We need a powered rehabilitation glove with a tabletop console, for a firm that rents them to clinics and to stroke patients at home. About 3,000 sets a year. They get carried about, tugged by the hose or lead and put on by tired carers, and the next patient gets the same set. It's for a medium adult right hand, about 85 mm across the knuckles. The joints are 38 and 28 mm apart on the index and ring fingers, 42 and 28 on the middle finger, 27 and 24 on the little finger, and 31 on the thumb.

Each digit has to bend and straighten by itself: at least 70 degrees at every finger joint and 50 at the thumb's root, open to closed in 3 s, with 0.15 N m at each joint both ways and 0.1 kg held at each fingertip. A carer must be able to get it onto a stiff hand. Nothing electrical on the hand, please. If the power fails or someone hits stop, the hand must go free, and after a stop nothing moves until a new start. Keep the glove under 200 g and the whole set under 2.5 kg.

The console fits in 270 mm wide, 170 deep and 280 high with nothing plugged in, and the hand lies on the table in front of it, so a connection 0.6 m long is enough. It carries our 8 inch 4:3 touch screen and runs on our 12 V, 3 A adapters (5.5 x 2.5 mm plug), drawing 32 W at most. Leave sockets for our sensor glove (4-pole push-pull, M14 panel) and hand switch (6.35 mm jack). The housing must be UL 94 V-0. Lifting it by the handle has to stand 90 N, four times its weight. The glove must unplug without tools and go back only one way round, and its connector must survive a 40 N sideways knock at its outer end.

## Design

**What the hand asks for**

The worst holding case is the middle finger's knuckle. A 0.1 kg object sits 42 + 28 + 15 = 85 mm out, so it needs 0.98 N x 85 mm = 0.083 N m. The asked 0.15 N m leaves 0.067 for the finger's own weight and stiffness. The other cases are a 90 N lift, a 40 N knock on the connector, and loss of power with the hand curled.

**Decisions**

1. **Air moves the fingers, and the wearer's joints are the hinges.** Rigid links with side pivots lose because the knuckles are 23.3 mm apart and a clothed finger is 22 to 23 mm wide. That leaves no room for links. Cables along the finger, 8 mm from the joint, would need 0.15 / 0.008 = 19 N each and a second set for opening, and a seized winch would hold the hand. Air can simply be let out, and the glove then carries no wires.

2. **A bellows on the back of each joint, 14 in all.** Pressure lengthens it and curls the digit; vacuum shortens it. It is 17 mm across the folds and 9 at the roots, so its mean working diameter is about 12.5 mm and its area 123 mm². At 110 kPa that gives 13.5 N. Its axis lies 17.5 mm from the joint, which makes 0.24 N m on a straight finger. I estimate 0.17 at 80 degrees, less 0.02 for the cloth. A 14 mm bellows with the same roots would sit 1.5 mm lower and start at about 0.17 N m; with the same fall it would end near 0.12, which is too little.

3. **The folds are blown open and used shut.** The elastomer is an 80 Shore A copolyester (TPC), blow-moulded at a fold pitch of 5.5 mm. Vacuum draws the pitch to 2 mm on a straight digit. Full flexion needs 3.7 mm with 12 folds and 5.2 mm with 7, so on their axis the folds stay within their free length. Half of each neighbouring bellows plus the bracket between them makes up the bone length: 12 + 16 + 10 = 38 mm on the index finger.

4. **Hard brackets, soft glove.** Moulded ABS brackets take the bellows' necks in bonded sockets. Each has a 22 mm wide sole with a row of stitch holes on each side, outside the bellows' width. Neighbouring soles clear each other by only 0.3 mm at the tightest place, between index and middle finger. A finger's back is one piece of 1.5 mm laminate from its first link to its tip, because it takes the thrust. The panels are cut flat and drawn round by their seams, though the program shapes them on lasts; straps and knuckle strips are die-cut flat.

5. **The wrap opens on two sides.** The cuff swings open from the little finger's side and the palm flap from the thumb's side, so the palm is laid in. Three straps with hook tape close it anywhere on the loop face. The fingers must still be fed into their stalls.

6. **One air line per digit.** One line per joint would take 14 valves plus three for control. At 16 mm pitch that is a 272 mm row, longer than the housing is high. Five lines need eight valves on a 148 mm block. The price is that the joints of one digit move together. The 8 mm hose holds five cores of 1.5 mm bore and is 0.7 m long.

7. **One pump for pressure and vacuum.** Two selector valves join its outlet or its inlet to a common rail. They weigh 68 g; a second pump would weigh 305 g. At rest all five digits are open to the rail and the rail is open to the air, so a power cut lets the air out of every digit. A relief valve opens at 130 kPa, which limits the air's torque on a joint to 123 mm² x 0.13 MPa x 17.5 mm = 0.28 N m.

8. **A drilled aluminium block in place of loose tubing.** Its two galleries come from the extrusion, since 4.2 mm holes 148 mm long would be 35 diameters deep to drill. Each valve has a coding peg and seats one way round only.

9. **The connector separates guiding from sealing.** Five nipples have 5.9 mm roots that run in 6.1 mm guides and take the knock: 40 N x 32 mm over five roots of 20 mm³ section modulus is 13 MPa if they share it evenly. Their 3.8 mm ends touch only O-rings, squeezed by 25 %. Two spring clips, 9 and 7.4 mm wide, hold the plug and key it.

10. **Two shells and a bonded handle.** At 3,000 a year the shells are moulded, in PC-ABS V0 with 2.5 mm walls and 1 degree of draft. The handle is a hollow box of two halves, 20 x 20 mm with 2 mm walls. With 90 N in the middle of a 152 mm span it sees about 5 MPa. Two 7 mm spigots on the shell carry the lift. The grip's middle stands 10 mm off the shell's wall, so the screws also take some tipping. The gap under the grip is 29.5 mm in the middle but 22 mm at 40 mm to each side, which is tight for a large hand; the arch must be raised, and the height limit leaves 30 mm.

11. **Sheet metal inside.** Two aluminium plates of 1.5 mm, laser-cut and folded, carry the display with the main board, and the pump with the valve block. They need no press tools.

12. **Stop and supply.** Pushing the knob cuts the drive rail through a latch, which also trips if the controller hangs. Pump 10 W, eight valves 16 W, display 4 W and logic about 2 W make 32 W, or 2.7 A.

**Bought parts**

- Display module, pump, valves, fittings, pressure sensor and relief valve
- Encoder, switches, loudspeaker, panel sockets and a self-sealing brass air coupler on the rail
- Hose, tubes, O-rings, hook tape, seam tape and standard screws
- A thin knitted inner glove for each patient, packed with the set (not in the model yet)

**Tubes and leads**

- All console tubes stay in the rear shell. The pump's two are soft silicone, so that it can float on its rubber mounts; the rest are polyurethane.
- The main board's seven plugs have 2, 3, 4, 5, 8, 13 and 16 poles, so none can be swapped. Four come from the rear shell, with slack to stand the shells 100 mm apart.

**Assembly**

1. Fit lens, gasket, display, plate and main board to the front frame, then keys, key board, knob and lamp board.
2. Build valves, fittings and pump onto the chassis, and push on and tie the pump's two tubes.
3. Fit handle, speaker, sockets and chassis to the rear shell; push on and tie the other six tubes.
4. Connect the four plugs, close the shells with six screws from behind, and stick on the feet.
5. Bond each digit's bellows and brackets, test for leaks, then stitch them to the open back panel and close the stall.
6. Sew the digits to the wrap, join hose and tubes, and close manifold and plug.

**Service**

- Glove, hose and plug are changed as one unit, without tools. A damaged hose therefore takes the glove out of use.
- With the shells open, the air socket comes out while the tubes stay tied to the seal block.

**Check against the brief**

- Bending angle: met on the sizes, 80 degrees at the finger joints and 55 at the thumb's root.
- Closing torque of 0.15 N m: to be tested; the estimate has no margin at 80 degrees, so it needs more bellows area.
- Opening torque of 0.15 N m: missed. At -70 kPa the pull is 8.6 N, the shut folds push back with an estimated 2.8 N, and about 0.10 N m is left on a straight finger. At 80 degrees the knuckle's bellows lengthens by only 11.5 mm per radian, which is its lever there; its folds, still pressed in by 1.8 of 3.5 mm, push back with 1.4 N, and about 0.08 N m is left. Very stiff hands will open slowly or not fully. The bellows need more area: (0.15 N m / 11.5 mm + 1.4 N) / 70 kPa = about 206 mm². Stroke time, the wall, the room between the fingers and over the cloth, and the relief valve's setting must then be worked out again.
- 0.1 kg per digit: to be tested, together with the closing torque.
- 3 s stroke: to be tested. The curled bellows hold about 70 mL, or 145 mL of free air at 110 kPa; the pump's free flow is 183 mL/s but falls with pressure.
- Each digit alone: met, but on one common rail no digit can be driven closed while another is driven open.
- Medium right hand: joint spacing met; the wrap is 93 mm wide inside for the hand's 85; fit to be tested.
- Getting it onto a stiff hand: to be tested, because of the stalls and the inner glove that goes on first.
- Tugs on hose or lead, carrying about, and cleaning between patients: to be tested. The sewn stalls and the loop cloth are hard to disinfect, and a method for them must be worked out. Each patient therefore gets a thin inner glove of their own, and the stalls must be tried with it.
- No electrics on the hand: met.
- Hand free without power: the valves' rest position lets the air out, but shut folds still curl a straight joint with about 2.8 N x 17.5 mm = 0.05 N m, a third of the asked torque, so it isn't fully free: missed. The folds must be blown closer than 5.5 mm, at a pitch weighed against the closing torque at 80 degrees; to be tested on weak hands. Stop and restart lock: to be tested.
- Mass: estimated at 2.4 kg for the set, 2.2 kg of it the console, and 0.15 kg for the glove; to be weighed. Only 0.1 kg is left, without the adapter; the buyer must say whether that counts.
- Console size: met, 240 wide, 151 deep over knob and supply socket, 250 high.
- Hose length: met, 0.7 m.
- Adapter and accessory sockets: met. Screen: the 162 x 121.5 mm picture is 8 inch 4:3, but the module's outline is assumed and needs the buyer's drawing. 32 W: on the limit, and 33 W with the regulators fully loaded. The controller must keep one selector valve off, which saves 2 W; to be measured.
- V-0 housing: met on the grades specified, except for the sensor glove socket. The air socket, air coupler, supply socket, hand switch jack, lens, knob and keys fill or cover openings in the shells, and ungraded plastics there would miss it. So the air socket and knob are moulded in the shells' PC-ABS, the coupler is brass and the rest are ordered in V-0 grades. The sensor glove socket's order says only "plastic", and must name a V-0 grade before the housing passes.
- 90 N lift and 40 N knock: estimated at 5 and 13 MPa, without notches; both to be tested. The 5 MPa is the grip's alone; the spigots, screws and shell wall are still to be calculated.
- Unplugs without tools, one way round: met, as the 9 mm clip can't enter the other's 8 mm window.
- Bellows wall: a weak spot. At 0.45 mm it must resist the full vacuum with the folds open, so wall thickness needs checking in production.

The model that follows still has the 123 mm² bellows, with their folds blown at 5.5 mm. Both must be settled before it is released.

design.py (build123d, millimetres) builds the pieces and their assembly, and ends with product, the parts list, where each made piece names the folder of its shop programs. Its other words: bodies: what moves as one, the first standing still; joins: how the copies of a body hold; joints: a tree, each at 0 in the pose drawn; cables: drawn only; order: each copy with the way it comes from, and how far; show: about six seconds of the product at work; slings: cloth or cord fast to two bodies; yearly: how many are made in a year; spec: the ratings, loads, sizes and flows of such a product; drives: what moves each axis; tools: tool points with their payload; tolerances: datums, sizes and fits that matter, by piece. Part 1 of 3:

FILE: design.py
"""Pneumatic hand rehabilitation glove (right hand) with its tabletop console."""

import math
from bisect import bisect
from itertools import accumulate

from build123d import *


DRAFT = 1  # degrees, on moulded walls
SLOPE = math.tan(math.radians(DRAFT))
PIN_SLOPE = math.tan(math.radians(0.7))  # on bosses and in bores
SHUT_OFF = 3  # degrees, on walls with notches, where the halves of a mould shut on each other
GLUE = 0.05  # bond line
UP = (Align.CENTER, Align.CENTER, Align.MIN)
DOWN = (Align.CENTER, Align.CENTER, Align.MAX)

# ---- Digits. A link's frame has X along the bone, Z toward the back of the hand, and its origin in the wearer's joint.
CLOTH = 1.5  # blue stretch laminate
CROWN = 8  # from the bone's axis to the outside of the cloth
RISE = 9.5  # from the cloth to the bellows' axis
LEVER = CROWN + RISE
FOLD_D, ROOT_D, NECK_D, NECK_L = 17, 9, 12, 4.5
CREST_WALL, ROOT_WALL, NECK_WALL = 0.45, 0.55, 0.45  # a blown wall thins as it is drawn into a fold, and the parison is run thinner for the necks
FOLD_PITCH, FOLD_GAP = 2, 0.2  # on a straight digit vacuum has drawn the folds all but shut
OPEN_PITCH, OPEN_FOLD_D, OPEN_ROOT_D = 5.5, 16.4, 9.5  # the folds as they are blown
ELASTOMER = "copolyester elastomer (TPC), 80 Shore A, 20 MPa, for blow moulding"
NECK_STEP, TAIL_D, TAIL_L = 0.7, 10, 1.5  # the shoulder in a bracket that a neck stops on; the far neck steps in to a tail, which is cut open
# Each kind of bellows: its folds, its bend as the vacuum holds it here, its full flexion.
JOINTS = {"Knuckle": (12, 10, 80), "Middle": (10, 20, 80), "End": (8, 10, 80), "Little": (7, 20, 80), "Thumb base": (8, 0, 55), "Thumb end": (7, 0, 80)}
BRACKET_W, BRACKET_WALL = 16, 1.6
BASE_L, TIP_L, COLLAR_D, COLLAR_L = 16, 10, 9.5, 3
SOLE_W, SOLE_T, STITCH_Y, STITCH_PITCH, NEEDLE_D = 22, 1.4, 9.7, 3, 1.2  # every bracket is stitched down along two flanges, clear of the bellows; no cloth covers them
LINK_L = {"Short": 10, "Medium": 16, "Long": 20}
HINGE, THUMB_HINGE = 5.5, 6  # the empty glove bends about the middle of its arched back panels; worn, it turns about the wearer's joint, this much further in
STRIP_W, STRIP_TAIL = 22, 3  # blue strip over each knuckle
FOOT_SET = 0.2  # how far a hard foot presses into the cloth
# Each finger: its knuckle along and across the hand, its spread, the bracket on its first link, its stall.
FINGERS = {"index": (68, 35, -7.5, "Medium", "Finger"), "middle": (72, 11.7, -8, "Long", "Finger"), "ring": (66, -11.7, -8, "Medium", "Finger"), "little": (62, -35, -8, "Short", "Little finger")}
CHAINS = {**dict.fromkeys(FINGERS, ("Knuckle", "Middle", "End")), "little": ("Middle", "Little", "Little"), "thumb": ("Thumb base", "Thumb end")}
THUMB_AT, THUMB_SPREAD, THUMB_DIP, THUMB_TWIST = (44, 39.5, -18.5), 35, 10, -96

# Cloth is shaped on lasts. Rows: x, from y, to y, height over the seam (or under it), fullness on the -y and the +y side.
FINGER_TIP, FINGER_SLIT = 7, (-3, 1)  # length of the rounded end; the slit under the middle joint
FINGER_BACK = [(-23, -11, 11, 2.6, 5, 5), (-20, -11, 11, 3.3, 5, 5), (-8, -11.2, 11.2, 7.6, 6, 6), (0, -11.3, 11.3, 9.9, 6, 6), (10, -11.4, 11.4, 10, 6, 6),
               (28, -11.6, 11.6, 10, 6, 6), (38, -11.6, 11.6, 8.4, 6, 6), (46, -11, 11, 7, 6, 6)]
FINGER_PALM = [(*row[:3], deep, 2.2, 2.2) for row, deep in zip(FINGER_BACK, (-18, -17, -13, -11, -10.5, -11, -11.5, -9))]
LITTLE_BACK = [(x, -11.2, 11.2, high, 6, 6) for x, high in ((-18, 4), (-8, 7.6), (0, 9.9), (6, 10), (18, 10), (24, 9.9), (32, 7.6))] + [(42, -10.6, 10.6, 4, 6, 6)]
LITTLE_PALM = [(*row[:3], deep, 2, 2) for row, deep in zip(LITTLE_BACK, (-15, -11.5, -9.5, -9, -9, -10, -11.5, -11))]
# Each size of stall: its two lasts; in the middle link's frame, the height of its side seam and its root. Its back takes the bellows' thrust, and is one piece from root to tip.
STALLS = {"Finger": (FINGER_BACK, FINGER_PALM, -2, -19), "Little finger": (LITTLE_BACK, LITTLE_PALM, -2, -14)}
SEAM_TAPE = (20, 13, 0.3)  # laps the one seam across a digit's back from inside, and is stitched through on both sides of it
THUMB_SEAM, THUMB_TIP = 1, 9
THUMB_BACK = [(-21, -12.5, 10.5, 4.9, 5, 2), (-12, -12.5, 10.5, 4.9, 5, 2), (-4, -13, 12.5, 7, 3.5, 3.2), (5, -13.5, 13.5, 7, 4.5, 4.5), (18, -13, 13, 7, 5, 5), (33, -12.5, 12.5, 7, 5, 5), (46, -12.5, 12.5, 7, 5, 5), (54, -11, 11, 7, 4, 4)]
THUMB_PALM = [(-21, -12.5, 10.5, -11, 2.4, 2.4), (-12, -12.5, 10.5, -14, 2.4, 2.4), (-4, -13, 12.5, -17, 2.4, 2.4), (5, -13.5, 13.5, -19, 2.4, 2.4), (18, -13, 13, -17, 2.3, 2.3), (33, -12.5, 12.5, -13, 2.2, 2.2), (46, -12.5, 12.5, -12, 2.2, 2.2), (54, -11, 11, -9, 2.2, 2.2)]
THUMB_ROOT, THUMB_WEB, THUMB_JOIN = -18, 5, 16  # the back's root is sewn inside the wrap; the gusset ends at the web, where the stall is widest: 80 round inside and 56 deep

# ---- Hand. Its frame has X from the wrist toward the fingers, Y toward the thumb and Z toward the back; the wrap's seam lies at z = 0.
HAND = Pos(27.5, -241, 45.4) * Rot(0, 0, 115.5) * Rot(0, 3, 0) * Rot(164.5, 0, 0)
WRAP = 2  # black loop laminate
BACK_H, BACK_SIDES, BACK_N = 15, (-46.5, 50.5), 7  # the wrap's section under the base brackets
WRAP_BACK = [(-32, -40, 16, BACK_H, 2.6, 2.6), (-12, -39, 19, BACK_H, 2.8, 2.8), (2, -39.5, 22.5, BACK_H, 3, 3), (16, -42, 30.2, BACK_H, 3.6, 3.5), (32, -45.5, 41.2, BACK_H, 5.5, 5),
             (48, *BACK_SIDES, BACK_H, BACK_N, BACK_N), (78, *BACK_SIDES, BACK_H, BACK_N, BACK_N)]
WRAP_PALM = [(*row[:3], *palm) for row, palm in zip(WRAP_BACK, [(-28, 2.3, 2.3), (-27, 2.3, 2.6), (-29, 2.3, 3.4), (-32, 2.2, 4.6), (-33, 2.2, 5), (-30, 2.3, 4), (-17, 3, 3)])]
CUFF_END, CUFF_HEM, CUFF_FRONT, WRAP_FRONT = -27, 3.5, 32, 64
CUFF_EDGE, PALM_EDGE = -38, 20  # free edges: the cuff swings open toward the thumb and the palm flap toward the little finger, so that a stiff hand is laid in
# The straps are cut flat. Each is sewn on at its start, crosses an opening, and has hook tape under its round end, which holds anywhere on the wrap's loop face
# Width and thickness; the start's place, heading, dip and twist; then its way: a run's length, or the angle and radius of a bend round the hand or of a turn in the flat.
STRAPS = {
    "Wrist strap": (20, WRAP, ((-15.5, -27, 13.6), -89, 12, 0), [("run", 3), ("bend", 82, 12), ("run", 8.5), ("bend", 63, 19), ("run", 2.5), ("bend", 36, 39), ("run", 9)]),
    "Heel strap": (20, WRAP, ((12, -29, 13.8), -101, 9, 1), [("run", 3), ("bend", 81, 11), ("turn", -9.5, 46), ("bend", 75, 25), ("turn", -9, 25), ("bend", 20, 68), ("run", 9)]),
    "Side strap": (12, CLOTH, ((37, 10.5, -29.2), 28, -12, 171), [("run", 33), ("bend", 60, 4), ("turn", -73, 25), ("bend", 70, 4), ("run", 20)]),  # from the palm flap through the thumb's web
}
HOOK_T, HOOK_SET, HOOK_EDGE = 1.2, 0.5, 1  # hook tape: its thickness, how far its hooks lie in the loops, the margin beside it

# ---- Air lines of the glove. The hose is round, with one core for each digit. No tube bends tighter than three of its diameters.
TUBE_D, TUBE_BORE, TUBE_GRIP = 6, 4, 7
HOSE_D, CORE_D, CORE_BORE, CORE_CIRCLE = 8, 2.4, 1.5, 2.25  # five cores
MANIFOLD_L, MANIFOLD_W, MANIFOLD_H, MANIFOLD_R, MANIFOLD_WALL = 30, 64, 13, 13, 1.6
THROAT_W, THROAT_END = 24, -21  # the neck that holds the hose
MANIFOLD = HAND * Pos(-4, -9, BACK_H + HOOK_T - HOOK_SET + MANIFOLD_H / 2)  # origin in the joint between base and lid
MANIFOLD_TAPE, MANIFOLD_TAPE_X = (16, 36), -4  # hook tape under it, between its screws
OUTLETS = {"thumb": (-9.5, 24.5, 155), "index": (6, 24.5, 63), "middle": (10, 12, 40), "ring": (10, -4, 20), "little": (10, -20.5, 0)}  # where each tube starts, and its heading
CORE_WAYS = {"thumb": [(-7, 2.6, 2.7), (1.2, 8, 3.5), (1, 17.8, 1.9)], "index": [(-4.6, 8.3, -2.7)], "middle": [(-3.5, 1.5, -2)], "ring": [(-5.7, -4.4, 0.9)], "little": [(-8.4, -5.5, -1.2), (-3.8, -15.5, -0.7)]}
MANIFOLD_SCREWS = [(8.5, 3), (-16.5, 7.6), (-16.5, -7.6)]  # two draw the throat shut on the hose
HOSE_BITE = 0.4  # how far the manifold and the plug's hood press into the hose's jacket
UNION_SPIGOT, UNION_L, CORE_GRIP, JACKET_END = 6, 5.5, 4, -17
TUBE_WAYS = {"thumb": [(-37.5, 20.5, 23), (-58, 19, 15), (-67, 30, -4), (-55, 40, -18), (-38.5, 40, -21)]}  # in the hand's frame
HOSE_WAY = [(38, -301, 20), (4, -320, 8), (-47, -309, 4.5), (-80, -275, 4.3), (-111, -191, 4.3), (-138, -151, 4.3), (-172, -109, 4.3), (-202, -66, 4.3), (-214, -28, 4.3),
            (-206, 22, 5), (-190, 56, 15), (-180, 67, 43), (-171, 69, 84), (-161, 71, 120)]

# ---- Console: x across, y back from the front face, z up from the table.
WALL = 2.5
FRAME_W, FRAME_H, FRAME_R, FRAME_EDGE, RIM, FLANGE = 240, 220, 20, 5, 32, 8  # RIM: the depth at which the shells meet
FOOT_D, FRONT_FOOT, REAR_FOOT, FOOT_X = 12, (15, 4), (116, 6), 76  # depth and height
FRAME_Z = FRONT_FOOT[1] - (RIM - FRONT_FOOT[0]) * SLOPE + FRAME_H / 2
BOX_W, BOX_TOP, BOX_R, BOX_EDGE, DEPTH = 200, 201, 16, 10, 132  # depth and back
BOX_BOTTOM = REAR_FOOT[1] - (REAR_FOOT[0] - RIM) * SLOPE
CREST_TOP, CREST_BACK, RECESS_W, RECESS_Y = 222, 84, 172, 62  # shoulders beside the handle
SCOOP_W, SCOOP_Y = 120, 46  # room for the fingertips in front of the handle
HANDLE_W, HANDLE_TOP, HANDLE_R, HANDLE_BAND, HANDLE_DEEP, HANDLE_LEG, HANDLE_WALL = 170, 250, 135, 20, 20, 18, 2
HANDLE_SCREWS = [(x, 212) for x in (-76, 76)]
SPIGOT_D, SPIGOT_L, SPIGOT_PLAY, HANDLE_TONGUE = 7, 5, 0.2, 1.5  # the handle hangs on two spigots of the shell
SCREEN_Z, WINDOW, BEVEL, LEDGE, ACTIVE = 126, (175, 132), 6.5, 2.5, (162, 121.5)
GLASS, LCD, CELL_T, LIP_Y, GASKET_T, GLASS_Y = (190, 147, 1.8), (178, 138, 5), 1.2, 3.2, 3, 5.2  # the foam is squeezed by a third
GLASS_PLAY = 0.5
GASKET, GASKET_WINDOW = (GLASS[0] - 1, GLASS[1] - 1), (WINDOW[0] + 2, WINDOW[1] + 2)
PLATE_Y, SHEET, BEND_R = GLASS_Y + GLASS[2] + LCD[2], 1.5, 1.5
KEY_Z, KEY, KEY_PITCH, POWER_KEY, POWER_X, KEY_PROUD = 28, (18, 12.6, 1), 21.8, (21, 10.5, 5.2), -87, 1
KEY_X = [-51 + k * KEY_PITCH for k in range(6)]
KEY_FIELD, KEY_FIELD_W = (POWER_X - 5, 74), 17  # the sunk field runs from the power key to under the knob
LAMPS = [(-69.7, KEY_Z + 3.2), (-69.7, KEY_Z - 4.2)]
KNOB_AT, KNOB_D, GRIP_D, KNOB_H = (89, 31), 25.5, 14, 15.5
KNOB_RIM, FLUTES, FLUTE_R, FLUTE_DEEP = 0.9, 6, 4, 0.3
PINHOLES = [(-39, 211), (6, 211)]
LENS_X, LENS_Z, LENS_NOTCH, LENS_NOTCHES = 49, 209.5, (7, 1), (64, 89)
BOSS_D, PILOT, CLEAR = 6, 2.3, 3.3  # for ST2.9 and M3 screws
PILOT_SINK = 0.6  # the short bosses are cored this far into the wall
SHELL_SCREWS = [(x, z) for x in (-110, 110) for z in (34, 114, 194)]
SHELL_JOIN = 19  # the depth at which their bosses meet
PLATE_SCREWS = [(x, SCREEN_Z + z) for x in (-100, 100) for z in (-54, 54)]
PLATE, PLATE_FOLD, PLATE_WINDOW, DRIVER_Z = (208, 136), 10, (116, 34), 167

# Boards, with the places of their screws and plugs in their own frames
BOARD_T = 1.6
KEY_BOARD, KEY_BOARD_Y = (204, 36), 9
KEY_SCREWS = [(-96, 13), (-62, -13), (-18.3, 13), (25.3, -13), (69, 13), (98, -13)]
KEY_PLUG, LED_PITCH, LED_LIFT = (3, 11.5), 2.54, 2.4
MAIN_BOARD, MAIN_Z, STANDOFF = (150, 78), 104, 8
MAIN_SCREWS = [*((x, y) for x in (-70, 70) for y in (-34, 34)), (-32, 31), (25, 34), (-42, -31)]  # the last three back the two long plugs
# Each plug's x, y and poles; no two have as many poles, so none goes into another's header.
MAIN_PLUGS = {"supply": (56, -33, 2), "lamp": (-66, -18, 3), "display": (-66, -2, 4), "pump": (-66, 17, 5), "sockets": (66, 9, 8), "keys": (-20, -33, 13), "valves": (-6, 33, 16)}
PLUG_PITCH, PLUG_H, WIRE_D = 2.5, 10, 1.4  # JST XH
CLIP_BASE, CLIP_EYE, CLIP_WALL, CLIP_Y = 19, 11, 1.5, 54  # self-adhesive wire clips, and the depth at which they stand
LAMP_BOARD, LAMP_AT, LAMP_BOARD_Y, LAMP_SCREWS, LAMP_PLUG = (52, 16), (76, 208), 9, [(-21, -3.6), (21, -3.6)], (0, -3.5)

# Pneumatics on the chassis
CHASSIS_Y, CHASSIS_X, CHASSIS_Z, CHASSIS_FOLD = 118.5, (-44, 91), (21, 187), 9
CHASSIS_SCREWS = [(x, z) for x in (-36, 84) for z in (31, 178)]
BLOCK_W, BLOCK_T, BLOCK_L, BLOCK_AT = 28, 20, 148, (-2, 34)
PORT_SEAL, SEAL_SQUEEZE = 0.6, 0.1
GALLERY_X, GALLERY_DEEP, TAP_M5, SIDE_DEEP, PORT_D = 5.5, 7, 4.2, 14.5, 2  # the rail lies at -x, the exhaust at +x
STATIONS = [122 - 16 * k for k in range(8)]  # five digits, vent, pressure selector, vacuum selector
RAIL_TAP, BLOCK_SCREWS, VALVE_SCREWS = 136, (34, 114), [(-11, -4.5), (11, 4.5)]
VALVE_W, VALVE_H, COIL_W, COIL_H = 15, 14, 16, 28
VALVE_WAYS = [1] * 6 + [-1] * 2  # the selectors are turned round, so that their port that is shut at rest lies on the rail
PEG_AT, PEG_D, PEG_L = (-11, 4.5), 1.8, 1.5  # a valve's coding peg lets it seat one way round only
PUMP_AT, PUMP_FOOT, BUFFER_D, BUFFER_H, BUFFER_STUD = (19, 170), 2.5, 8, 8, 8
PUMP_HOLES = [(-5.3, 12.7), (-5.3, 48.7), (46.2, 48.7), (46.2, 5.9)]
PUMP_PORTS = [(67.4, 13.75), (67.4, 26.25)]
AIR_AT, COUPLER_AT, SIGNAL_AT, JACK_AT = (72, 132), (54, 92), (82, 84), (62, 58)  # depth and height on the left wall

# The air plug and its socket. The socket is a ribbed box that guides the nipples' roots and takes knocks; the seal block behind it holds the O-rings
AIR_WINDOW, AIR_PLAY, AIR_SCREW, PORT_PITCH = (56, 18), 0.2, 32, 7.5
SOCKET_DEEP, SOCKET_WALL, SOCKET_FLANGE, SLEEVE_WALL = 7.5, 2, [(37, 5), (27, 13)], 1.5  # the flange's corners bear on the inside of the wall
NIPPLE_D, NIPPLE_L, NIPPLE_ROOT, NIPPLE_LEAD = 3.8, 13.5, (5.9, 5.8), 1.3  # the land that seals; the root's diameter and length
GUIDE_BORE, TIP_BORE = 6.1, 4.5  # only the roots bear; the tips run clear
# ISO 3601 rings, squeezed by 25 % in glands that they fill to 78 %, and fitted with silicone grease. They hold the plug with about 17 N; the air pushes it with 6.2 N, or 7.4 N at the relief valve's limit.
O_RING, GLAND_D, GLAND_W, GLAND_LIP = (3.55, 1.8), 6.5, 2.4, 0.8
GLAND_Z, SEAL_FLOOR = -SOCKET_DEEP - GLAND_LIP - GLAND_W / 2, -NIPPLE_L - 0.5 - SLEEVE_WALL
SEAL_PLATE, SEAL_BOSS, SEAL_SPIGOT = (72, 13), 12, 9
PORTS = [PORT_PITCH * (2 - k) for k in range(5)]
LATCH_X, LATCH_ROOT, HOOD = 24, 19.5, (42, 14, 32)
LATCH_W = {1: 9, -1: 7.4}  # the two clips differ in width, so that the plug goes in one way round only
LATCH_POST, LATCH_BRIDGE, LATCH_BARB, LATCH_PLAY, LATCH_HOOK = 2.4, 2.6, 0.7, 0.4, math.tan(math.radians(12))
LATCH_RIBS = [(2.5, 0.7), (5.5, 1.1), (8.5, 1.8)]  # finger pad on each clip: the place and height of its ribs
SPEAKER_AT, SPEAKER_LIFT, SUPPLY_AT = (-67, 140), 1, (-68, 45)
VENTS = [(x, z) for x in range(-24, 73, 8) for z in (62, 104, 146)]


# ---------------------------------------------------------------- catalogue units

TACT_SWITCH_W = 6  # body, both ways
TACT_SWITCH_H = 4.3  # height of the button's top over the board
TACT_SWITCH_HB = 3.5  # height of the body over the board
TACT_SWITCH_BUTTON = 3.5  # button diameter
TACT_SWITCH_RIM = 4.3  # height of the button's round part; below H if a square head for a cap stands on it
TACT_SWITCH_SQ = 0.0  # side of the square head, 0 if none
TACT_SWITCH_PX = 8  # terminals apart along x, middle of hole or pad
TACT_SWITCH_PY = 4.5  # terminals apart along y
TACT_SWITCH_LEG = 0.7  # terminal width
TACT_SWITCH_PIN = 0  # terminal length below the board's top, 0 for surface mount
TACT_SWITCH_SPAN = 9  # width over the terminals


def make_tact_switch_body():
    side, pin = TACT_SWITCH_W / 2, TACT_SWITCH_PX / 2
    leg = [(side - 0.3, 1), (side - 0.3, 1.3), (side + 0.7, 1.3), (side + 0.7, 0.3), (TACT_SWITCH_SPAN / 2, 0.3), (TACT_SWITCH_SPAN / 2, 0), (side + 0.4, 0), (side + 0.4, 1)]
    if TACT_SWITCH_PIN:  # kinked, so that it holds in the board until it is soldered
        leg = [(side - 0.3, 1), (side - 0.3, 1.3), (pin + 0.15, 1.3), (pin + 0.15, 0), (TACT_SWITCH_SPAN / 2, -1), (pin + 0.15, -2), (pin + 0.1, -TACT_SWITCH_PIN),
               (pin - 0.1, -TACT_SWITCH_PIN), (pin - 0.15, -2), (TACT_SWITCH_SPAN / 2 - 0.3, -1), (pin - 0.15, 0), (pin - 0.15, 1)]
    with BuildPart() as body:
        with Locations((0, 0, (TACT_SWITCH_HB - 0.4) / 2)):
            Box(TACT_SWITCH_W, TACT_SWITCH_W, TACT_SWITCH_HB - 0.4)
        with Locations((0, 0, TACT_SWITCH_HB - 0.2)):
            Box(TACT_SWITCH_W - 0.3, TACT_SWITCH_W - 0.3, 0.4)  # the steel cover
        with Locations(*[(s * 0.38 * TACT_SWITCH_W, t * 0.38 * TACT_SWITCH_W, TACT_SWITCH_HB + 0.1) for s in (-1, 1) for t in (-1, 1)]):
            Cylinder(0.07 * TACT_SWITCH_W, 0.2)  # the pegs that rivet it on
        with Locations((0, 0, TACT_SWITCH_HB)):
            Cylinder(TACT_SWITCH_BUTTON / 2 + 0.1, 2.6, mode=Mode.SUBTRACT)
        for y in (-TACT_SWITCH_PY / 2, TACT_SWITCH_PY / 2):
            with BuildSketch(Plane.XZ.offset(y)):
                with BuildLine():
                    Polyline(*leg, close=True)
                make_face()
                mirror(about=Plane.YZ)
            extrude(amount=TACT_SWITCH_LEG / 2, both=True)
    return body.part


def make_tact_switch_button():
    with BuildPart() as button:
        with Locations((0, 0, TACT_SWITCH_HB - 0.8)):
            Cylinder(TACT_SWITCH_BUTTON / 2, TACT_SWITCH_RIM - TACT_SWITCH_HB + 0.8, align=(Align.CENTER, Align.CENTER, Align.MIN))
        chamfer(button.faces().sort_by(Axis.Z)[-1].edges(), 0.15)
        if TACT_SWITCH_SQ:
            with Locations((0, 0, (TACT_SWITCH_RIM + TACT_SWITCH_H) / 2)):
                Box(TACT_SWITCH_SQ, TACT_SWITCH_SQ, TACT_SWITCH_H - TACT_SWITCH_RIM)  # a cap presses onto it
    return button.part


ROTARY_ENCODER_W = 12  # body width
ROTARY_ENCODER_DEEP = 13.2  # body length, across the rows of pins
ROTARY_ENCODER_H = 6.5  # from the board to the seat behind the panel
ROTARY_ENCODER_BUSH = 7  # bush's thread, 0.75 pitch
ROTARY_ENCODER_BUSH_L = 5  # bush's length
ROTARY_ENCODER_SHAFT = 6  # shaft's diameter
ROTARY_ENCODER_SHAFT_L = 15  # shaft's end above the seat
ROTARY_ENCODER_FLAT = 4.5  # shaft across its flat
ROTARY_ENCODER_FLAT_L = 7  # flat's length
ROTARY_ENCODER_PINS = [(-2.5, -7.5), (0, -7.5), (2.5, -7.5), (-2.5, 7), (2.5, 7)]  # pins' places: A, C, B, then the switch's two
ROTARY_ENCODER_LUG = 5.6  # holding lugs' distance from the axis, along x


def make_rotary_encoder_body():
    down = (Align.CENTER, Align.CENTER, Align.MAX)
    with BuildPart() as body:
        Box(ROTARY_ENCODER_W - 0.8, ROTARY_ENCODER_DEEP, ROTARY_ENCODER_H, align=down)
        chamfer(body.edges().filter_by(Axis.Z), 0.8)
        Box(ROTARY_ENCODER_W, 9, 1, align=down)  # the steel frame, folded down at both sides
        with Locations(*[(s * (ROTARY_ENCODER_W / 2 - 0.3), 0, 0) for s in (-1, 1)]):
            Box(0.6, 5, ROTARY_ENCODER_H - 1, align=down)
        with Locations(*[(s * ROTARY_ENCODER_LUG, 0, -ROTARY_ENCODER_H + 2) for s in (-1, 1)]):
            Box(0.6, 2.1, 5, align=down)  # lugs through the board
        for x, y in ROTARY_ENCODER_PINS:
            side = math.copysign(1, y)
            with Locations((x, y - side * 1.3, -ROTARY_ENCODER_H + 1.5)):
                Box(0.8, 3, 0.4)
            with Locations((x, y, -ROTARY_ENCODER_H + 1.7)):
                Box(0.8, 0.4, 5.2, align=down)
        Cylinder(ROTARY_ENCODER_BUSH / 2, ROTARY_ENCODER_BUSH_L, align=(Align.CENTER, Align.CENTER, Align.MIN))
        chamfer(body.edges().group_by(Axis.Z)[-1], 0.4)
        with Locations((0, 0, -3)):
            Cylinder(2.55, ROTARY_ENCODER_BUSH_L + 3, align=(Align.CENTER, Align.CENTER, Align.MIN), mode=Mode.SUBTRACT)
    return body.part


def make_rotary_encoder_shaft():
    up, shoulder = (Align.CENTER, Align.CENTER, Align.MIN), ROTARY_ENCODER_BUSH_L + 0.55
    with BuildPart() as shaft:
        with Locations((0, 0, -2.4)):
            Cylinder(2.5, shoulder + 3, align=up)  # the neck that runs in the bush
        with Locations((0, 0, shoulder)):
            Cylinder(ROTARY_ENCODER_SHAFT / 2, ROTARY_ENCODER_SHAFT_L - shoulder, align=up)
        chamfer(shaft.edges().group_by(Axis.Z)[-1], 0.5)
        with Locations((0, ROTARY_ENCODER_FLAT - ROTARY_ENCODER_SHAFT / 2, ROTARY_ENCODER_SHAFT_L - ROTARY_ENCODER_FLAT_L)):
            Box(ROTARY_ENCODER_SHAFT, ROTARY_ENCODER_SHAFT, ROTARY_ENCODER_FLAT_L, align=(Align.CENTER, Align.MIN, Align.MIN), mode=Mode.SUBTRACT)
    return shaft.part


SPEAKER_D = 36  # outside diameter
SPEAKER_H = 5.5  # depth over all
SPEAKER_RIM = 2.4  # width of the gasket on the rim
SPEAKER_RIM_H = 0.7  # gasket thickness
SPEAKER_TRAY = 3  # basket depth, rim to floor
SPEAKER_FLOOR = 29  # diameter of the basket's floor
SPEAKER_CUP = 16  # magnet cup diameter
SPEAKER_VENT = 3  # vents in the floor


def make_speaker_basket():
    a, b, g = SPEAKER_D / 2 - SPEAKER_RIM - 0.8, SPEAKER_FLOOR / 2, -SPEAKER_RIM_H
    with BuildPart() as basket:
        with BuildSketch(Plane.XZ):  # 0.5 mm sheet, pressed to a tray with a flat rim
            with BuildLine():
                Polyline((0, -SPEAKER_TRAY), (b, -SPEAKER_TRAY), (a, g), (SPEAKER_D / 2, g), (SPEAKER_D / 2, g - 0.5), (a + 0.5, g - 0.5), (b + 0.4, -SPEAKER_TRAY - 0.5), (0, -SPEAKER_TRAY - 0.5), close=True)
            make_face()
        revolve(axis=Axis.Z)
        with PolarLocations((SPEAKER_CUP + SPEAKER_FLOOR) / 4, 6):
            Cylinder(SPEAKER_VENT / 2, 100, mode=Mode.SUBTRACT)
        with Locations((0, 0, -SPEAKER_H)):
            Cylinder(SPEAKER_CUP / 2, SPEAKER_H - SPEAKER_TRAY, align=(Align.CENTER, Align.CENTER, Align.MIN))  # the magnet in its cup
        fillet(basket.edges().group_by(Axis.Z)[0], 0.5)
    return basket.part


def make_speaker_cone():
    a, g, c = SPEAKER_D / 2 - SPEAKER_RIM, -SPEAKER_RIM_H, SPEAKER_CUP * 0.36
    roll, low = 0.07 * SPEAKER_D, -SPEAKER_TRAY + 0.6
    with BuildPart() as cone:
        with BuildSketch(Plane.XZ):  # rim, roll, cone and dome: one curve drawn twice, 0.25 mm apart
            with BuildLine():
                for up in (0, 0.25):
                    Line((a - 0.02, g + up), (a - 0.8, g + up))
                    ThreePointArc((a - 0.8, g + up), (a - 0.8 - roll / 2, g + up + 0.1 * roll), (a - 0.8 - roll, g + up))
                    Line((a - 0.8 - roll, g + up), (c, low + up))
                    ThreePointArc((c, low + up), (c / 2, low + up + 0.19 * c), (0, low + up + 0.25 * c))
                Line((a - 0.02, g), (a - 0.02, g + 0.25))
                Line((0, low + 0.25 * c), (0, low + 0.25 * c + 0.25))
            make_face()
        revolve(axis=Axis.Z)
    return cone.part


def make_speaker_gasket():
    with BuildPart() as gasket:
        Cylinder(SPEAKER_D / 2, SPEAKER_RIM_H, align=(Align.CENTER, Align.CENTER, Align.MAX))
        Cylinder(SPEAKER_D / 2 - SPEAKER_RIM, SPEAKER_RIM_H, align=(Align.CENTER, Align.CENTER, Align.MAX), mode=Mode.SUBTRACT)
    return gasket.part


def make_speaker_terminals():
    wide = (SPEAKER_FLOOR - SPEAKER_CUP) / 2 - 0.6
    with BuildPart() as terminals:
        with Locations((0, -(SPEAKER_FLOOR + SPEAKER_CUP) / 4, -SPEAKER_TRAY - 0.5)):
            Box(SPEAKER_CUP * 0.38, wide, 0.6, align=(Align.CENTER, Align.CENTER, Align.MAX))
        with Locations((-SPEAKER_CUP * 0.1, -(SPEAKER_FLOOR + SPEAKER_CUP) / 4, -SPEAKER_TRAY - 1.1), (SPEAKER_CUP * 0.1, -(SPEAKER_FLOOR + SPEAKER_CUP) / 4, -SPEAKER_TRAY - 1.1)):
            Cylinder(min(wide, SPEAKER_CUP * 0.2) * 0.4, 0.2, align=(Align.CENTER, Align.CENTER, Align.MAX))  # solder
    return terminals.part


DC_PANEL_SOCKET_PIN = 2.45  # centre pin
DC_PANEL_SOCKET_MOUTH = 6.3  # opening for the plug
DC_PANEL_SOCKET_FLANGE = 13.8  # flange diameter
DC_PANEL_SOCKET_FLANGE_H = 2  # flange height
DC_PANEL_SOCKET_NECK = 12  # major diameter of the neck's thread
DC_PANEL_SOCKET_FLATS = 11  # across the neck's two flats
DC_PANEL_SOCKET_LEN = 14  # neck length behind the panel's front
DC_PANEL_SOCKET_DEEP = 10  # depth that the plug enters
DC_PANEL_SOCKET_PANEL = 2  # panel thickness as drawn
DC_PANEL_SOCKET_NUT = 14  # nut, across flats
DC_PANEL_SOCKET_NUT_H = 4.3  # nut height
DC_PANEL_SOCKET_TAGS = [[0, 0], [0, -4], [0, 4]]  # solder tags, as [x, y]: centre pin, sleeve, switch
DC_PANEL_SOCKET_TAG = [2.2, 0.4, 4.5]  # tag: width, thickness, length


def make_dc_panel_socket_body():
    with BuildPart() as body:
        Cylinder(DC_PANEL_SOCKET_NECK / 2, DC_PANEL_SOCKET_LEN, align=(Align.CENTER, Align.CENTER, Align.MAX))
        Box(DC_PANEL_SOCKET_NECK, DC_PANEL_SOCKET_FLATS, 2 * DC_PANEL_SOCKET_LEN, mode=Mode.INTERSECT)  # two flats keep it from turning
        Cylinder(DC_PANEL_SOCKET_FLANGE / 2, DC_PANEL_SOCKET_FLANGE_H, align=(Align.CENTER, Align.CENTER, Align.MIN))
        chamfer(body.edges().group_by(Axis.Z)[-1], 0.5)
        with Locations((0, 0, DC_PANEL_SOCKET_FLANGE_H)):
            Cylinder(DC_PANEL_SOCKET_MOUTH / 2, DC_PANEL_SOCKET_DEEP, align=(Align.CENTER, Align.CENTER, Align.MAX), mode=Mode.SUBTRACT)
    return body.part


def make_dc_panel_socket_metal():
    wide, thick, long = DC_PANEL_SOCKET_TAG
    with BuildPart() as metal:
        with Locations((0, 0, DC_PANEL_SOCKET_FLANGE_H - DC_PANEL_SOCKET_DEEP)):
            Cylinder(DC_PANEL_SOCKET_PIN / 2, DC_PANEL_SOCKET_DEEP - 1, align=(Align.CENTER, Align.CENTER, Align.MIN))
        fillet(metal.edges().group_by(Axis.Z)[-1], 0.3 * DC_PANEL_SOCKET_PIN)
        for x, y in DC_PANEL_SOCKET_TAGS:
            with Locations((x, y, -DC_PANEL_SOCKET_LEN - long / 2)):
                Box(wide, thick, long)
            with Locations(Location((x, y, -DC_PANEL_SOCKET_LEN - 0.65 * long), (90, 0, 0))):
                Cylinder(0.28 * wide, 2, mode=Mode.SUBTRACT)  # wire eye
    return metal.part


def make_dc_panel_socket_nut():
    with BuildPart() as nut:
        with BuildSketch(Plane.XY.offset(-DC_PANEL_SOCKET_PANEL)):
            RegularPolygon(DC_PANEL_SOCKET_NUT / 2, 6, major_radius=False, rotation=30)
            Circle(DC_PANEL_SOCKET_NECK / 2 + 0.02, mode=Mode.SUBTRACT)
        extrude(amount=-DC_PANEL_SOCKET_NUT_H)
    return nut.part

# ---------------------------------------------------------------- shapes that several pieces use


def arch(x, y0, y1, high, n0, n1, skirt):
    """A last's outline across X: a superellipse from y1 over the crown to y0, closed by a skirt beyond the seam."""
    y, half, way = (y0 + y1) / 2, (y1 - y0) / 2, math.copysign(1, high)
    turns = [(k * math.pi / 400, n1 if k < 200 else n0) for k in range(1, 400)]
    fine = [Vector(x, y1, 0), *(Vector(x, y + half * math.copysign(abs(math.cos(t)) ** (2 / n), math.cos(t)), high * math.sin(t) ** (2 / n)) for t, n in turns), Vector(x, y0, 0)]
    run = [0, *accumulate((b - a).length for a, b in zip(fine, fine[1:]))]
    spots = [(bisect(run, s := run[-1] * k / 16) - 1, s) for k in range(1, 16)]
    points = [fine[0], *(fine[i] + (fine[i + 1] - fine[i]) * ((s - run[i]) / (run[i + 1] - run[i])) for i, s in spots), fine[-1]]
    crown = Edge.make_spline(points, [Vector(0, 0, s * way * run[-1] / 16) for s in (1, -1)], parameters=list(range(17)), scale=False)
    corners = [(x, y0, 0), (x, y0, -way * skirt), (x, y1, -way * skirt), (x, y1, 0)]
    return Wire([crown, *(Edge.make_line(a, b) for a, b in zip(corners, corners[1:]))])


def even(rows, count=28):
    """Rows at even steps, on curves that pass through the given ones and never overshoot them."""
    steps = [math.hypot(b[0] - a[0], max(abs(v - u) for u, v in zip(a[1:4], b[1:4]))) for a, b in zip(rows, rows[1:])]
    rates = [[(v - u) / h for u, v in zip(a, b)] for a, b, h in zip(rows, rows[1:], steps)]
    slopes = [rates[0], *([2 * p * q / (p + q) if p * q > 0 else 0 for p, q in zip(a, b)] for a, b in zip(rates, rates[1:])), rates[-1]]
    out = []
    for i in range(count):
        s, k = i * sum(steps) / (count - 1), 0
        while k < len(steps) - 1 and s > steps[k]:
            s, k = s - steps[k], k + 1
        t, h = s / steps[k], steps[k]
        out.append([(1 + 2 * t) * (1 - t) ** 2 * a + t * (1 - t) ** 2 * h * p + t * t * (3 - 2 * t) * b + t * t * (t - 1) * h * q for a, b, p, q in zip(rows[k], rows[k + 1], slopes[k], slopes[k + 1])])
    return out


def last(rows, inset, tip, skirt):
    """The smooth solid through rows, made smaller by inset; tip closes its far end with a dome of that length."""
    rows, made = even(rows), []
    for k, (x, y0, y1, high, n0, n1) in enumerate(rows):
        a, b = rows[max(k - 1, 0)], rows[min(k + 1, len(rows) - 1)]
        d0, d1, dh = (inset * math.hypot(1, (b[i] - a[i]) / (b[0] - a[0])) for i in (1, 2, 3))
        made.append((x, y0 + d0, y1 - d1, math.copysign(abs(high) - dh, high), *(n + 1.3 * (n - 2) * inset / abs(high) for n in (n0, n1))))
    if tip:
        x, y0, y1, high, n0, n1 = made[-1]
        for f in (0.93, 0.84, 0.72, 0.58, 0.42, 0.26, 0.12):
            made.append((x + (tip - inset) * (1 - f ** 1.7) ** (1 / 1.7), y0 * f, y1 * f, high * f, n0, n1))
    return Solid.make_loft([arch(*row, skirt) for row in even(made, 36 if tip else 24)])


def cloth(rows, thick, x0, x1=70, tip=0, y0=-60, y1=60):
    """Cloth stretched over a last and trimmed square."""
    with BuildPart() as panel:
        add(last(rows, 0, tip, 2))
        add(last(rows, thick, tip, 4), mode=Mode.SUBTRACT)
        with Locations(((x0 + x1) / 2, (y0 + y1) / 2, math.copysign(25, rows[0][3]))):
            Box(x1 - x0, y1 - y0, 50, mode=Mode.INTERSECT)
    return panel.part


def band(before, angle, after, radius, thick, width, corner):
    """A flat strip that runs along X at a height of radius, bends about the Y axis and runs on."""
    with BuildPart() as strip:
        with BuildSketch(Plane.XY.offset(radius)):
            with Locations((-before / 2, 0)):
                Rectangle(before, width)
        extrude(amount=thick)
        fillet(strip.edges().filter_by(Axis.Z).group_by(Axis.X)[0], corner)
        if angle:
            with BuildSketch(Plane.YZ):
                with Locations((0, radius + thick / 2)):
                    Rectangle(width, thick)
            revolve(axis=Axis.Y, revolution_arc=angle)
        with BuildSketch(Plane(Rot(0, angle, 0) * Pos(after / 2, 0, radius))):
            Rectangle(after, width)
        extrude(amount=thick)
    return strip.part


def stride(move):
    """Where one move of a strap's way ends, seen from its start: X runs along the strap, and Z away from the hand."""
    if move[0] == "run":
        return Pos(move[1], 0, 0)
    kind, angle, radius = move
    centre, swing = (Pos(0, 0, -radius), Rot(0, angle, 0)) if kind == "bend" else (Pos(0, math.copysign(radius, angle), 0), Rot(0, 0, angle))
    return centre * swing * centre.inverse()


def strides(moves):
    return list(accumulate(map(stride, moves), lambda a, b: a * b, initial=Location()))


def ribbon(moves, wide, thick, corner=0):
    """A strip that follows a strap's way; corner rounds its far end."""
    with BuildPart() as strip:
        for (kind, size, *radius), place in zip(moves, strides(moves)):
            with BuildSketch(Plane(place * Location(Plane.YZ))):
                Rectangle(wide, thick, align=(Align.CENTER, Align.MIN))
            if kind == "run":
                extrude(amount=size)
            elif kind == "bend":
                revolve(axis=Axis(spot(place, z=-radius[0]), way(place, y=1)), revolution_arc=size)
            else:
                revolve(axis=Axis(spot(place, y=math.copysign(radius[0], size)), way(place, z=size)), revolution_arc=abs(size))
        if corner:
            fillet([strip.edges().sort_by_distance(spot(strides(moves)[-1], 0, s * wide / 2, thick / 2))[0] for s in (-1, 1)], corner)
    return strip.part


def route(points, start, end, lead=(0, 0)):
    """A tube's centre line: straight for lead at each end, and a smooth curve through the points between."""
    first, final, start, end = Vector(points[0]), Vector(points[-1]), Vector(start).normalized(), Vector(end).normalized()
    a, b = first + start * lead[0], final - end * lead[1]
    through = [a, *map(Vector, points[1:-1]), b]
    curve = Edge.make_spline(through, [start, end], parameters=[0, *accumulate((q - p).length for p, q in zip(through, through[1:]))], scale=False)
    return Wire([*([Edge.make_line(first, a)] if lead[0] else []), curve, *([Edge.make_line(b, final)] if lead[1] else [])])


def s_bend(first, final, start, end, lead):
    """A tube's centre line between two spigots that face each other: straight for lead at each end, and two arcs between."""
    a, b = first + start * lead[0], final - end * lead[1]
    along = (b - a).dot(start + end)
    arm = (b - a).length ** 2 / (along + math.sqrt(along ** 2 + 2 * (1 - start.dot(end)) * (b - a).length ** 2))
    into = Edge.make_tangent_arc(a, start, (a + b + (start - end) * arm) / 2)
    return Wire([Edge.make_line(first, a), into, Edge.make_tangent_arc(into @ 1, into % 1, b), Edge.make_line(b, final)])


def tube(path, d, bore):
    with BuildPart() as piece:
        with BuildSketch(Plane(path @ 0, z_dir=path % 0)):
            Circle(d / 2)
            Circle(bore / 2, mode=Mode.SUBTRACT)
        sweep(path=path)
    return piece.part


def spot(place, x=0, y=0, z=0):
    return (place * Pos(x, y, z)).position


def way(place, x=0, y=0, z=0):
    return spot(place, x, y, z) - place.position


# ---------------------------------------------------------------- the digits


def reach(kind):
    """Half the gap between a joint's two brackets when it is straight."""
    return JOINTS[kind][0] * FOLD_PITCH / 2


def link_bracket(digit, link):
    return "Medium" if digit == "thumb" else FINGERS[digit][3] if link == 1 else "Short"


def link_length(digit, link):
    return reach(CHAINS[digit][link - 1]) + LINK_L[link_bracket(digit, link)] + reach(CHAINS[digit][link])


def digit_frames(digit, root):
    """The hand's side of the base joint, then the links."""
    frames = [root]
    for link, kind in enumerate(CHAINS[digit]):
        frames.append(frames[-1] * Pos(link and link_length(digit, link), 0, 0) * Rot(0, JOINTS[kind][1], 0))
    return frames


def aimed(at, heading, dip, twist):
    return Pos(at) * Rot(0, 0, heading) * Rot(0, dip, 0) * Rot(twist, 0, 0)


THUMB = HAND * aimed(THUMB_AT, THUMB_SPREAD, THUMB_DIP, THUMB_TWIST)
FRAMES = {**{finger: digit_frames(finger, HAND * Pos(x, y, BACK_H + CLOTH - CROWN - FOOT_SET) * Rot(0, 0, spread)) for finger, (x, y, spread, *_) in FINGERS.items()}, "thumb": digit_frames("thumb", THUMB)}


def bellows_line(kind, opened=False):
    """The length of a bellows' folds, shut or opened as they are blown, and the cross plane at a distance along them; they start at the origin, along X."""
    half, bend = (JOINTS[kind][0] * OPEN_PITCH / 2, 0) if opened else (reach(kind), math.radians(JOINTS[kind][1]))
    radius = LEVER + half / math.tan(bend / 2) if bend else 0
    length = radius * bend if bend else 2 * half

    def across(s):
        along = min(max(s, 0), length) if bend else 0
        turn = bend * along / length
        ahead = Vector(math.cos(turn), 0, -math.sin(turn))
        return Plane(Vector(math.sin(turn), 0, math.cos(turn) - 1) * radius + ahead * (s - along), x_dir=(0, 1, 0), z_dir=ahead)

    return length, across


def half_fold(pitch, inside, opened):
    """One face of the wall from a root to the next crest, as distance and radius."""
    root, crest = (OPEN_ROOT_D / 2, OPEN_FOLD_D / 2) if opened else (ROOT_D / 2, FOLD_D / 2)
    low, high = Vector(FOLD_GAP / 2, root), Vector((pitch - FOLD_GAP) / 2, crest - CREST_WALL)
    flank = high - low
    slope = math.atan2(flank.Y, flank.X) + math.asin((ROOT_WALL + CREST_WALL) / flank.length)
    through, corner = Vector(math.sin(slope), -math.cos(slope)), Vector(math.tan(slope / 3), -1)
    points = (low + corner * ROOT_WALL, low + through * ROOT_WALL, high) if inside else (low, high - through * CREST_WALL, high - corner * CREST_WALL)
    return [(p.X, p.Y) for p in points]


def bellows_skin(kind, inside=False, past=(0, NECK_L), opened=False):
    """The outside of a bellows, or the air in it; past draws its first neck and its tail on."""
    length, across = bellows_line(kind, opened)
    pitch, neck = length / JOINTS[kind][0], NECK_D / 2 - inside * NECK_WALL
    half = half_fold(pitch, inside, opened)
    (s0, r0), (s1, r1) = half[inside:inside + 2]
    rise = s0 + (s1 - s0) * (neck - r0) / (r1 - r0)  # the end folds rise from the necks
    fold = [*half, *((pitch - s, r) for s, r in half[::-1])]
    rings = [(k * pitch + s, r) for k in range(JOINTS[kind][0]) for s, r in fold][1 + inside:-1 - inside]
    end, tail = length + NECK_L - inside * NECK_WALL, TAIL_D / 2 - inside * NECK_WALL
    rings = [(-NECK_L - past[0], neck), (rise, neck), *rings, (length - rise, neck), (end, neck), (end, tail), (length + NECK_L + past[1], tail)]
    middles = [pitch * (s // pitch + 0.5 if r > NECK_D / 2 else round(s / pitch)) for s, r in rings]  # crests and roots keep their width round a bend
    return Solid.make_loft([Wire.make_circle(r, across(middle).offset(s - middle)) for (s, r), middle in zip(rings, middles)], ruled=True)


def make_bellows(kind, opened=False):
    """Free, its folds stand open as they are blown, further than full flexion needs them (a pitch of 3.7 to 5.2). Both necks end square, and are bonded over their whole length."""
    length, across = bellows_line(kind, opened)
    end = across(length + NECK_L)
    trim = max(end.from_local_coords((0, NECK_D / 2)).X + 0.1, end.origin.X + TAIL_L)
    with BuildPart() as bellows:
        add(bellows_skin(kind, opened=opened))
        add(bellows_skin(kind, True, (1, NECK_L + 1), opened), mode=Mode.SUBTRACT)
        split(bisect_by=Plane.YZ.offset(trim), keep=Keep.BOTTOM)
    return bellows.part


def saddle(length):
    """A bracket's outside: a round top about the X axis, from x = 0 on, and a sole that is cored out from below and has a row of stitch holes on each side."""
    r, foot = BRACKET_W / 2, RISE + FOOT_SET
    with BuildPart() as block:
        with BuildSketch(Plane.YZ):
            with BuildLine():
                ThreePointArc((r, 0), (0, r), (-r, 0))
                Polyline((-r, 0), (-r - foot * SLOPE, -foot), (r + foot * SLOPE, -foot), (r, 0))
            make_face()
            with Locations((0, SOLE_T / 2 - foot)):
                Rectangle(SOLE_W + 1, SOLE_T)
        extrude(amount=length + 1, both=True)
        with BuildSketch(Plane.XY.offset(-foot)):  # the ends have draft from the sole up
            with Locations((length / 2, 0)):
                RectangleRounded(length, SOLE_W, 1)
        extrude(amount=foot + r + 1, taper=DRAFT, mode=Mode.INTERSECT)
        with BuildSketch(Plane.XY.offset(-foot)):
            with Locations((length / 2, 0)), GridLocations(STITCH_PITCH, 2 * STITCH_Y, length // STITCH_PITCH, 2):
                Circle(NEEDLE_D / 2)
        extrude(amount=SOLE_T, mode=Mode.SUBTRACT)
        for y, wide, deep in ((0, 5.6, 2), (-5.6, 2.2, 4), (5.6, 2.2, 4)):
            with BuildSketch(Plane.XY.offset(-foot)):
                with Locations((length / 2, y)):
                    RectangleRounded(length - 2 * BRACKET_WALL, wide, 0.8)
            extrude(amount=deep, taper=DRAFT, mode=Mode.SUBTRACT)
    return block.part


def about_x(outline):
    """The solid that an outline of (x, radius) sweeps round the X axis."""
    with BuildPart() as turned:
        with BuildSketch():
            Polygon((outline[0][0], 0), *outline, (outline[-1][0], 0), align=None)
        revolve(axis=Axis.X)
    return turned.part


def neck_socket(x, sign, to):
    """Outline of the socket that takes a bellows' neck at x, and of the air passage behind it."""
    seat, bore = NECK_D / 2 + GLUE, NECK_D / 2 - NECK_STEP
    return [(x - sign, seat + 0.4), (x + sign * 0.1, seat + 0.4), (x + sign * 0.5, seat), (x + sign * NECK_L, seat), (x + sign * NECK_L, bore), (to, bore - abs(to - x) * SLOPE)]


def make_link_bracket(size):
    length = LINK_L[size]
    with BuildPart() as bracket:
        add(saddle(length))
        add(about_x(neck_socket(0, 1, length / 2) + neck_socket(length, -1, length / 2)[-2::-1]), mode=Mode.SUBTRACT)
    return bracket.part


def make_tip_bracket():
    with BuildPart() as bracket:
        add(saddle(TIP_L))
        add(about_x(neck_socket(0, 1, TIP_L - BRACKET_WALL)), mode=Mode.SUBTRACT)
    return bracket.part

def make_base_bracket():
    """Its bellows leaves at x = 0, and the finger tube is bonded in the collar at the other end."""
    end, seat = BASE_L + COLLAR_L, TUBE_D / 2 + GLUE
    boss = end - TUBE_GRIP - 1.2
    with BuildPart() as bracket:
        add(saddle(BASE_L))
        add(about_x([(BASE_L - 1, COLLAR_D / 2), (end - 0.4, COLLAR_D / 2 - 0.1), (end, COLLAR_D / 2 - 0.5)]))
        add(about_x(neck_socket(0, 1, boss)), mode=Mode.SUBTRACT)
        with BuildSketch():  # ring that keeps the wall even round the boss
            Polygon((boss - 0.5, 3.9), (BASE_L - BRACKET_WALL, 4), (BASE_L - BRACKET_WALL, 5.05), (boss - 0.5, 5.12), align=None)
        revolve(axis=Axis.X, mode=Mode.SUBTRACT)
        add(about_x([(boss - 1, TUBE_BORE / 2), (end - TUBE_GRIP, TUBE_BORE / 2), (end - TUBE_GRIP, seat), (end - 0.4, seat), (end + 0.1, seat + 0.5)]), mode=Mode.SUBTRACT)
    return bracket.part


def strip_sizes(finger):
    """A knuckle strip's run before its bend, the bend, and its run after it: from behind the base bracket to the finger's back panel."""
    knuckle, middle, _ = CHAINS[finger]
    bend, root = math.radians(JOINTS[middle][1]), STALLS[FINGERS[finger][4]][3]
    return reach(knuckle) + BASE_L + STRIP_TAIL, JOINTS[knuckle][1], link_length(finger, 1) + (root + CROWN * math.sin(bend)) / math.cos(bend)


def make_knuckle_strip(finger):
    return band(*strip_sizes(finger), CROWN - CLOTH, CLOTH, STRIP_W, STRIP_TAIL)


def seam_tape_place(digit):
    return FRAMES[digit][1] * Pos(THUMB_JOIN if digit == "thumb" else strip_sizes(digit)[2], 0, CROWN - CLOTH - SEAM_TAPE[2])


def stall_panels(stall):
    back, palm, _, root = STALLS[stall]
    return {f"{stall} back": dict(FINGER_CLOTH, rows=back, x0=root), f"{stall} band": dict(FINGER_CLOTH, rows=palm, x0=root, x1=FINGER_SLIT[0]),
            f"{stall} pocket": dict(FINGER_CLOTH, rows=palm, x0=FINGER_SLIT[1])}


# Shaped cloth, by the arguments of cloth(). The laminate doesn't fray, so its panels are sewn edge to edge, with a zigzag or an overlock stitch.
FINGER_CLOTH, THUMB_CLOTH = dict(thick=CLOTH, tip=FINGER_TIP), dict(thick=CLOTH, tip=THUMB_TIP)
PANELS = {
    **stall_panels("Finger"),
    **stall_panels("Little finger"),
    "Thumb root back": dict(THUMB_CLOTH, rows=THUMB_BACK, x0=THUMB_ROOT, x1=THUMB_JOIN),
    "Thumb tip back": dict(THUMB_CLOTH, rows=THUMB_BACK, x0=THUMB_JOIN),
    "Thumb gusset": dict(THUMB_CLOTH, rows=THUMB_PALM, x0=THUMB_WEB, x1=THUMB_JOIN),
    "Thumb pocket": dict(THUMB_CLOTH, rows=THUMB_PALM, x0=THUMB_JOIN),
    "Wrap back": dict(rows=WRAP_BACK, thick=WRAP, x0=CUFF_END, x1=WRAP_FRONT),
    "Wrap cuff": dict(rows=WRAP_PALM, thick=WRAP, x0=CUFF_END, x1=CUFF_FRONT, y0=CUFF_EDGE),
    "Wrap palm": dict(rows=WRAP_PALM, thick=WRAP, x0=CUFF_FRONT, x1=WRAP_FRONT, y1=PALM_EDGE),
}


def make_panel(name):
    return cloth(**PANELS[name])


def strap_corner(name):
    return STRAPS[name][0] / 2 - 2


def make_strap(name):
    wide, thick, _, moves = STRAPS[name]
    return ribbon(moves, wide, thick, strap_corner(name))


def strap_place(name):
    return HAND * aimed(*STRAPS[name][2])


def hooked(name):
    """The move of a strap's way that has the hook tape under it: the side strap's last run, the others' last bend."""
    return len(STRAPS[name][3]) - (1 if name == "Side strap" else 2)


def make_hook_tape(name):
    wide, (kind, size, *radius) = STRAPS[name][0] - 2 * HOOK_EDGE, STRAPS[name][3][hooked(name)]
    if kind == "run":
        return ribbon([(kind, size - HOOK_EDGE)], wide, HOOK_T, strap_corner(name) - HOOK_EDGE)
    return ribbon([(kind, size, radius[0] - HOOK_T)], wide, HOOK_T)


def hook_place(name):
    return strap_place(name) * strides(STRAPS[name][3])[hooked(name)] * Pos(0, 0, -HOOK_T)


# ---------------------------------------------------------------- manifold, hose and plug


def manifold_body(inset):
    """One half of the manifold, from the joint at z = 0 up."""
    with BuildPart() as half:
        with BuildSketch() as plan:
            RectangleRounded(MANIFOLD_L - 2 * inset, MANIFOLD_W - 2 * inset, MANIFOLD_R - inset)
            with Locations((THROAT_END / 2 + inset / 2, 0)):
                Rectangle(-THROAT_END - inset, THROAT_W - 2 * inset)
            fillet(plan.vertices().group_by(Axis.X)[0], 4 - inset)
            fillet([v for v in plan.vertices() if abs(v.X + MANIFOLD_L / 2 - inset) < 0.01 and abs(v.Y) < THROAT_W / 2 + 0.01], 1.5 + inset)
        extrude(amount=MANIFOLD_H / 2 - inset, taper=SHUT_OFF)
        if inset < 1:
            fillet(half.edges().group_by(Axis.Z)[-1], 1.2)
    return half.part


def make_manifold(lid):
    """The lid, or the base, which is the lid's mirror image with wells for the screws' heads."""
    top = MANIFOLD_H / 2
    with BuildPart() as half:
        add(manifold_body(0))
        add(manifold_body(MANIFOLD_WALL), mode=Mode.SUBTRACT)
        with Locations(*MANIFOLD_SCREWS):
            Cone(3.3, 3.4, top - 1, align=UP)
            if lid:
                Cylinder(0.9, top - 1.1, align=UP, mode=Mode.SUBTRACT)
            else:
                Cylinder(1.25, top, align=UP, mode=Mode.SUBTRACT)
                with Locations((0, 0, 1.6)):
                    Cone(2.25, 2.35, top, align=UP, mode=Mode.SUBTRACT)
        for x, y, heading in OUTLETS.values():
            with Locations(Pos(x, y, 0) * Rot(0, 0, heading) * Rot(0, 90, 0)):
                Cylinder(TUBE_D / 2 - 0.1, 8, align=UP, mode=Mode.SUBTRACT)  # the halves guide each tube
        with Locations(Pos(THROAT_END, 0, 0) * Rot(0, 90, 0)):
            Cylinder(HOSE_D / 2 - HOSE_BITE, 6, mode=Mode.SUBTRACT)
        if not lid:
            mirror(about=Plane.XY, mode=Mode.REPLACE)
    return half.part


def make_union():
    """Steps a core of the hose up to a finger tube; both are solvent-bonded to it"""
    with BuildPart() as union:
        with BuildSketch(Plane.XZ):
            Polygon((CORE_BORE / 2, UNION_SPIGOT), (TUBE_BORE / 2 - 2.5 * GLUE, UNION_SPIGOT), (TUBE_BORE / 2 - GLUE / 2, 0), (TUBE_D / 2, 0), (TUBE_D / 2 - 0.05, -1.2), (2.4, -1.2), (2.3, -UNION_L),
                    (CORE_D / 2 + GLUE, -UNION_L), (CORE_D / 2 + GLUE, CORE_GRIP - UNION_L), (CORE_BORE / 2, CORE_GRIP - UNION_L), align=None)
        revolve(axis=Axis.Z)
    return union.part


def outlet(digit):
    x, y, heading = OUTLETS[digit]
    return MANIFOLD * Pos(x, y, 0) * Rot(0, 0, heading) * Rot(0, 90, 0)


def base_place(digit):
    return FRAMES[digit][0] * Pos(-reach(CHAINS[digit][0]), 0, LEVER) * Rot(0, 0, 180)


def make_finger_tube(digit):
    loop = [spot(HAND, *p) for p in TUBE_WAYS.get(digit, [])]
    ends = outlet(digit), base_place(digit)
    return tube(route([spot(ends[0]), *loop, spot(ends[1], BASE_L + COLLAR_L - TUBE_GRIP)], way(ends[0], z=1), way(ends[1], -1), (UNION_SPIGOT, TUBE_GRIP)), TUBE_D, TUBE_BORE)


def on_side(depth, height):
    """A frame on the outside of the console's left wall: Z out of the wall, X up."""
    return Location(Plane((-BOX_W / 2 + (depth - RIM) * SLOPE, depth, height), x_dir=(0, 0, 1), z_dir=(-1, SLOPE, 0)))


AIR = on_side(*AIR_AT)


def make_hose():
    """Five polyurethane cores in a round jacket, which is stripped inside the manifold and the plug."""
    path = route([spot(MANIFOLD, JACKET_END), *HOSE_WAY, spot(AIR, z=HOOD[2] - 5)], way(MANIFOLD, -1), way(AIR, z=-1), (10, 8))
    starts = {digit: (JACKET_END, CORE_CIRCLE * math.cos(math.radians(a)), CORE_CIRCLE * math.sin(math.radians(a))) for digit, a in zip(OUTLETS, (54, -18, -90, 126, 198))}
    ring = lambda d, at, along: Wire.make_circle(d / 2, Plane(at, z_dir=along))
    caps = lambda solid: sorted((f for f in solid.faces() if len(f.edges()) == 1), key=lambda f: f.vertices()[0].Y)
    walls = lambda solid: [f for f in solid.faces() if len(f.edges()) > 1]
    jacket = Solid.sweep(ring(HOSE_D, path @ 0, path % 0), path)
    bores = [Solid.sweep(ring(CORE_BORE, spot(MANIFOLD, *start), path % 0), path) for start in starts.values()]
    mouths = sorted((caps(bore)[1].center(CenterOf.MASS) for bore in bores), key=lambda p: -p.Z)
    near = [route([spot(MANIFOLD, *starts[digit]), *(spot(MANIFOLD, *p) for p in CORE_WAYS[digit]), spot(outlet(digit), z=CORE_GRIP - UNION_L)],
                  way(MANIFOLD, 1), way(outlet(digit), z=1), (0.5, CORE_GRIP)) for digit in OUTLETS]
    far = [route([mouth, spot(AIR, x, 0, 2.5)], way(AIR, z=-1), way(AIR, z=-1), (0.5, CORE_GRIP)) for mouth, x in zip(mouths, PORTS)]
    skin = [face for solid in (jacket, *bores) for face in walls(solid)]
    for cap, tails in zip(caps(jacket), (near, far)):
        skin.append(Face(cap.outer_wire(), [ring(CORE_D, tail @ 0, tail % 0) for tail in tails]))
        for tail in tails:
            skin += [face for d in (CORE_D, CORE_BORE) for face in walls(Solid.sweep(ring(d, tail @ 0, tail % 0), tail))]
            skin.append(Face(ring(CORE_D, tail @ 1, tail % 1), [ring(CORE_BORE, tail @ 1, tail % 1)]))
    sewing = Face.sew_faces(skin)
    return Solid(Shell(sewing[0]))
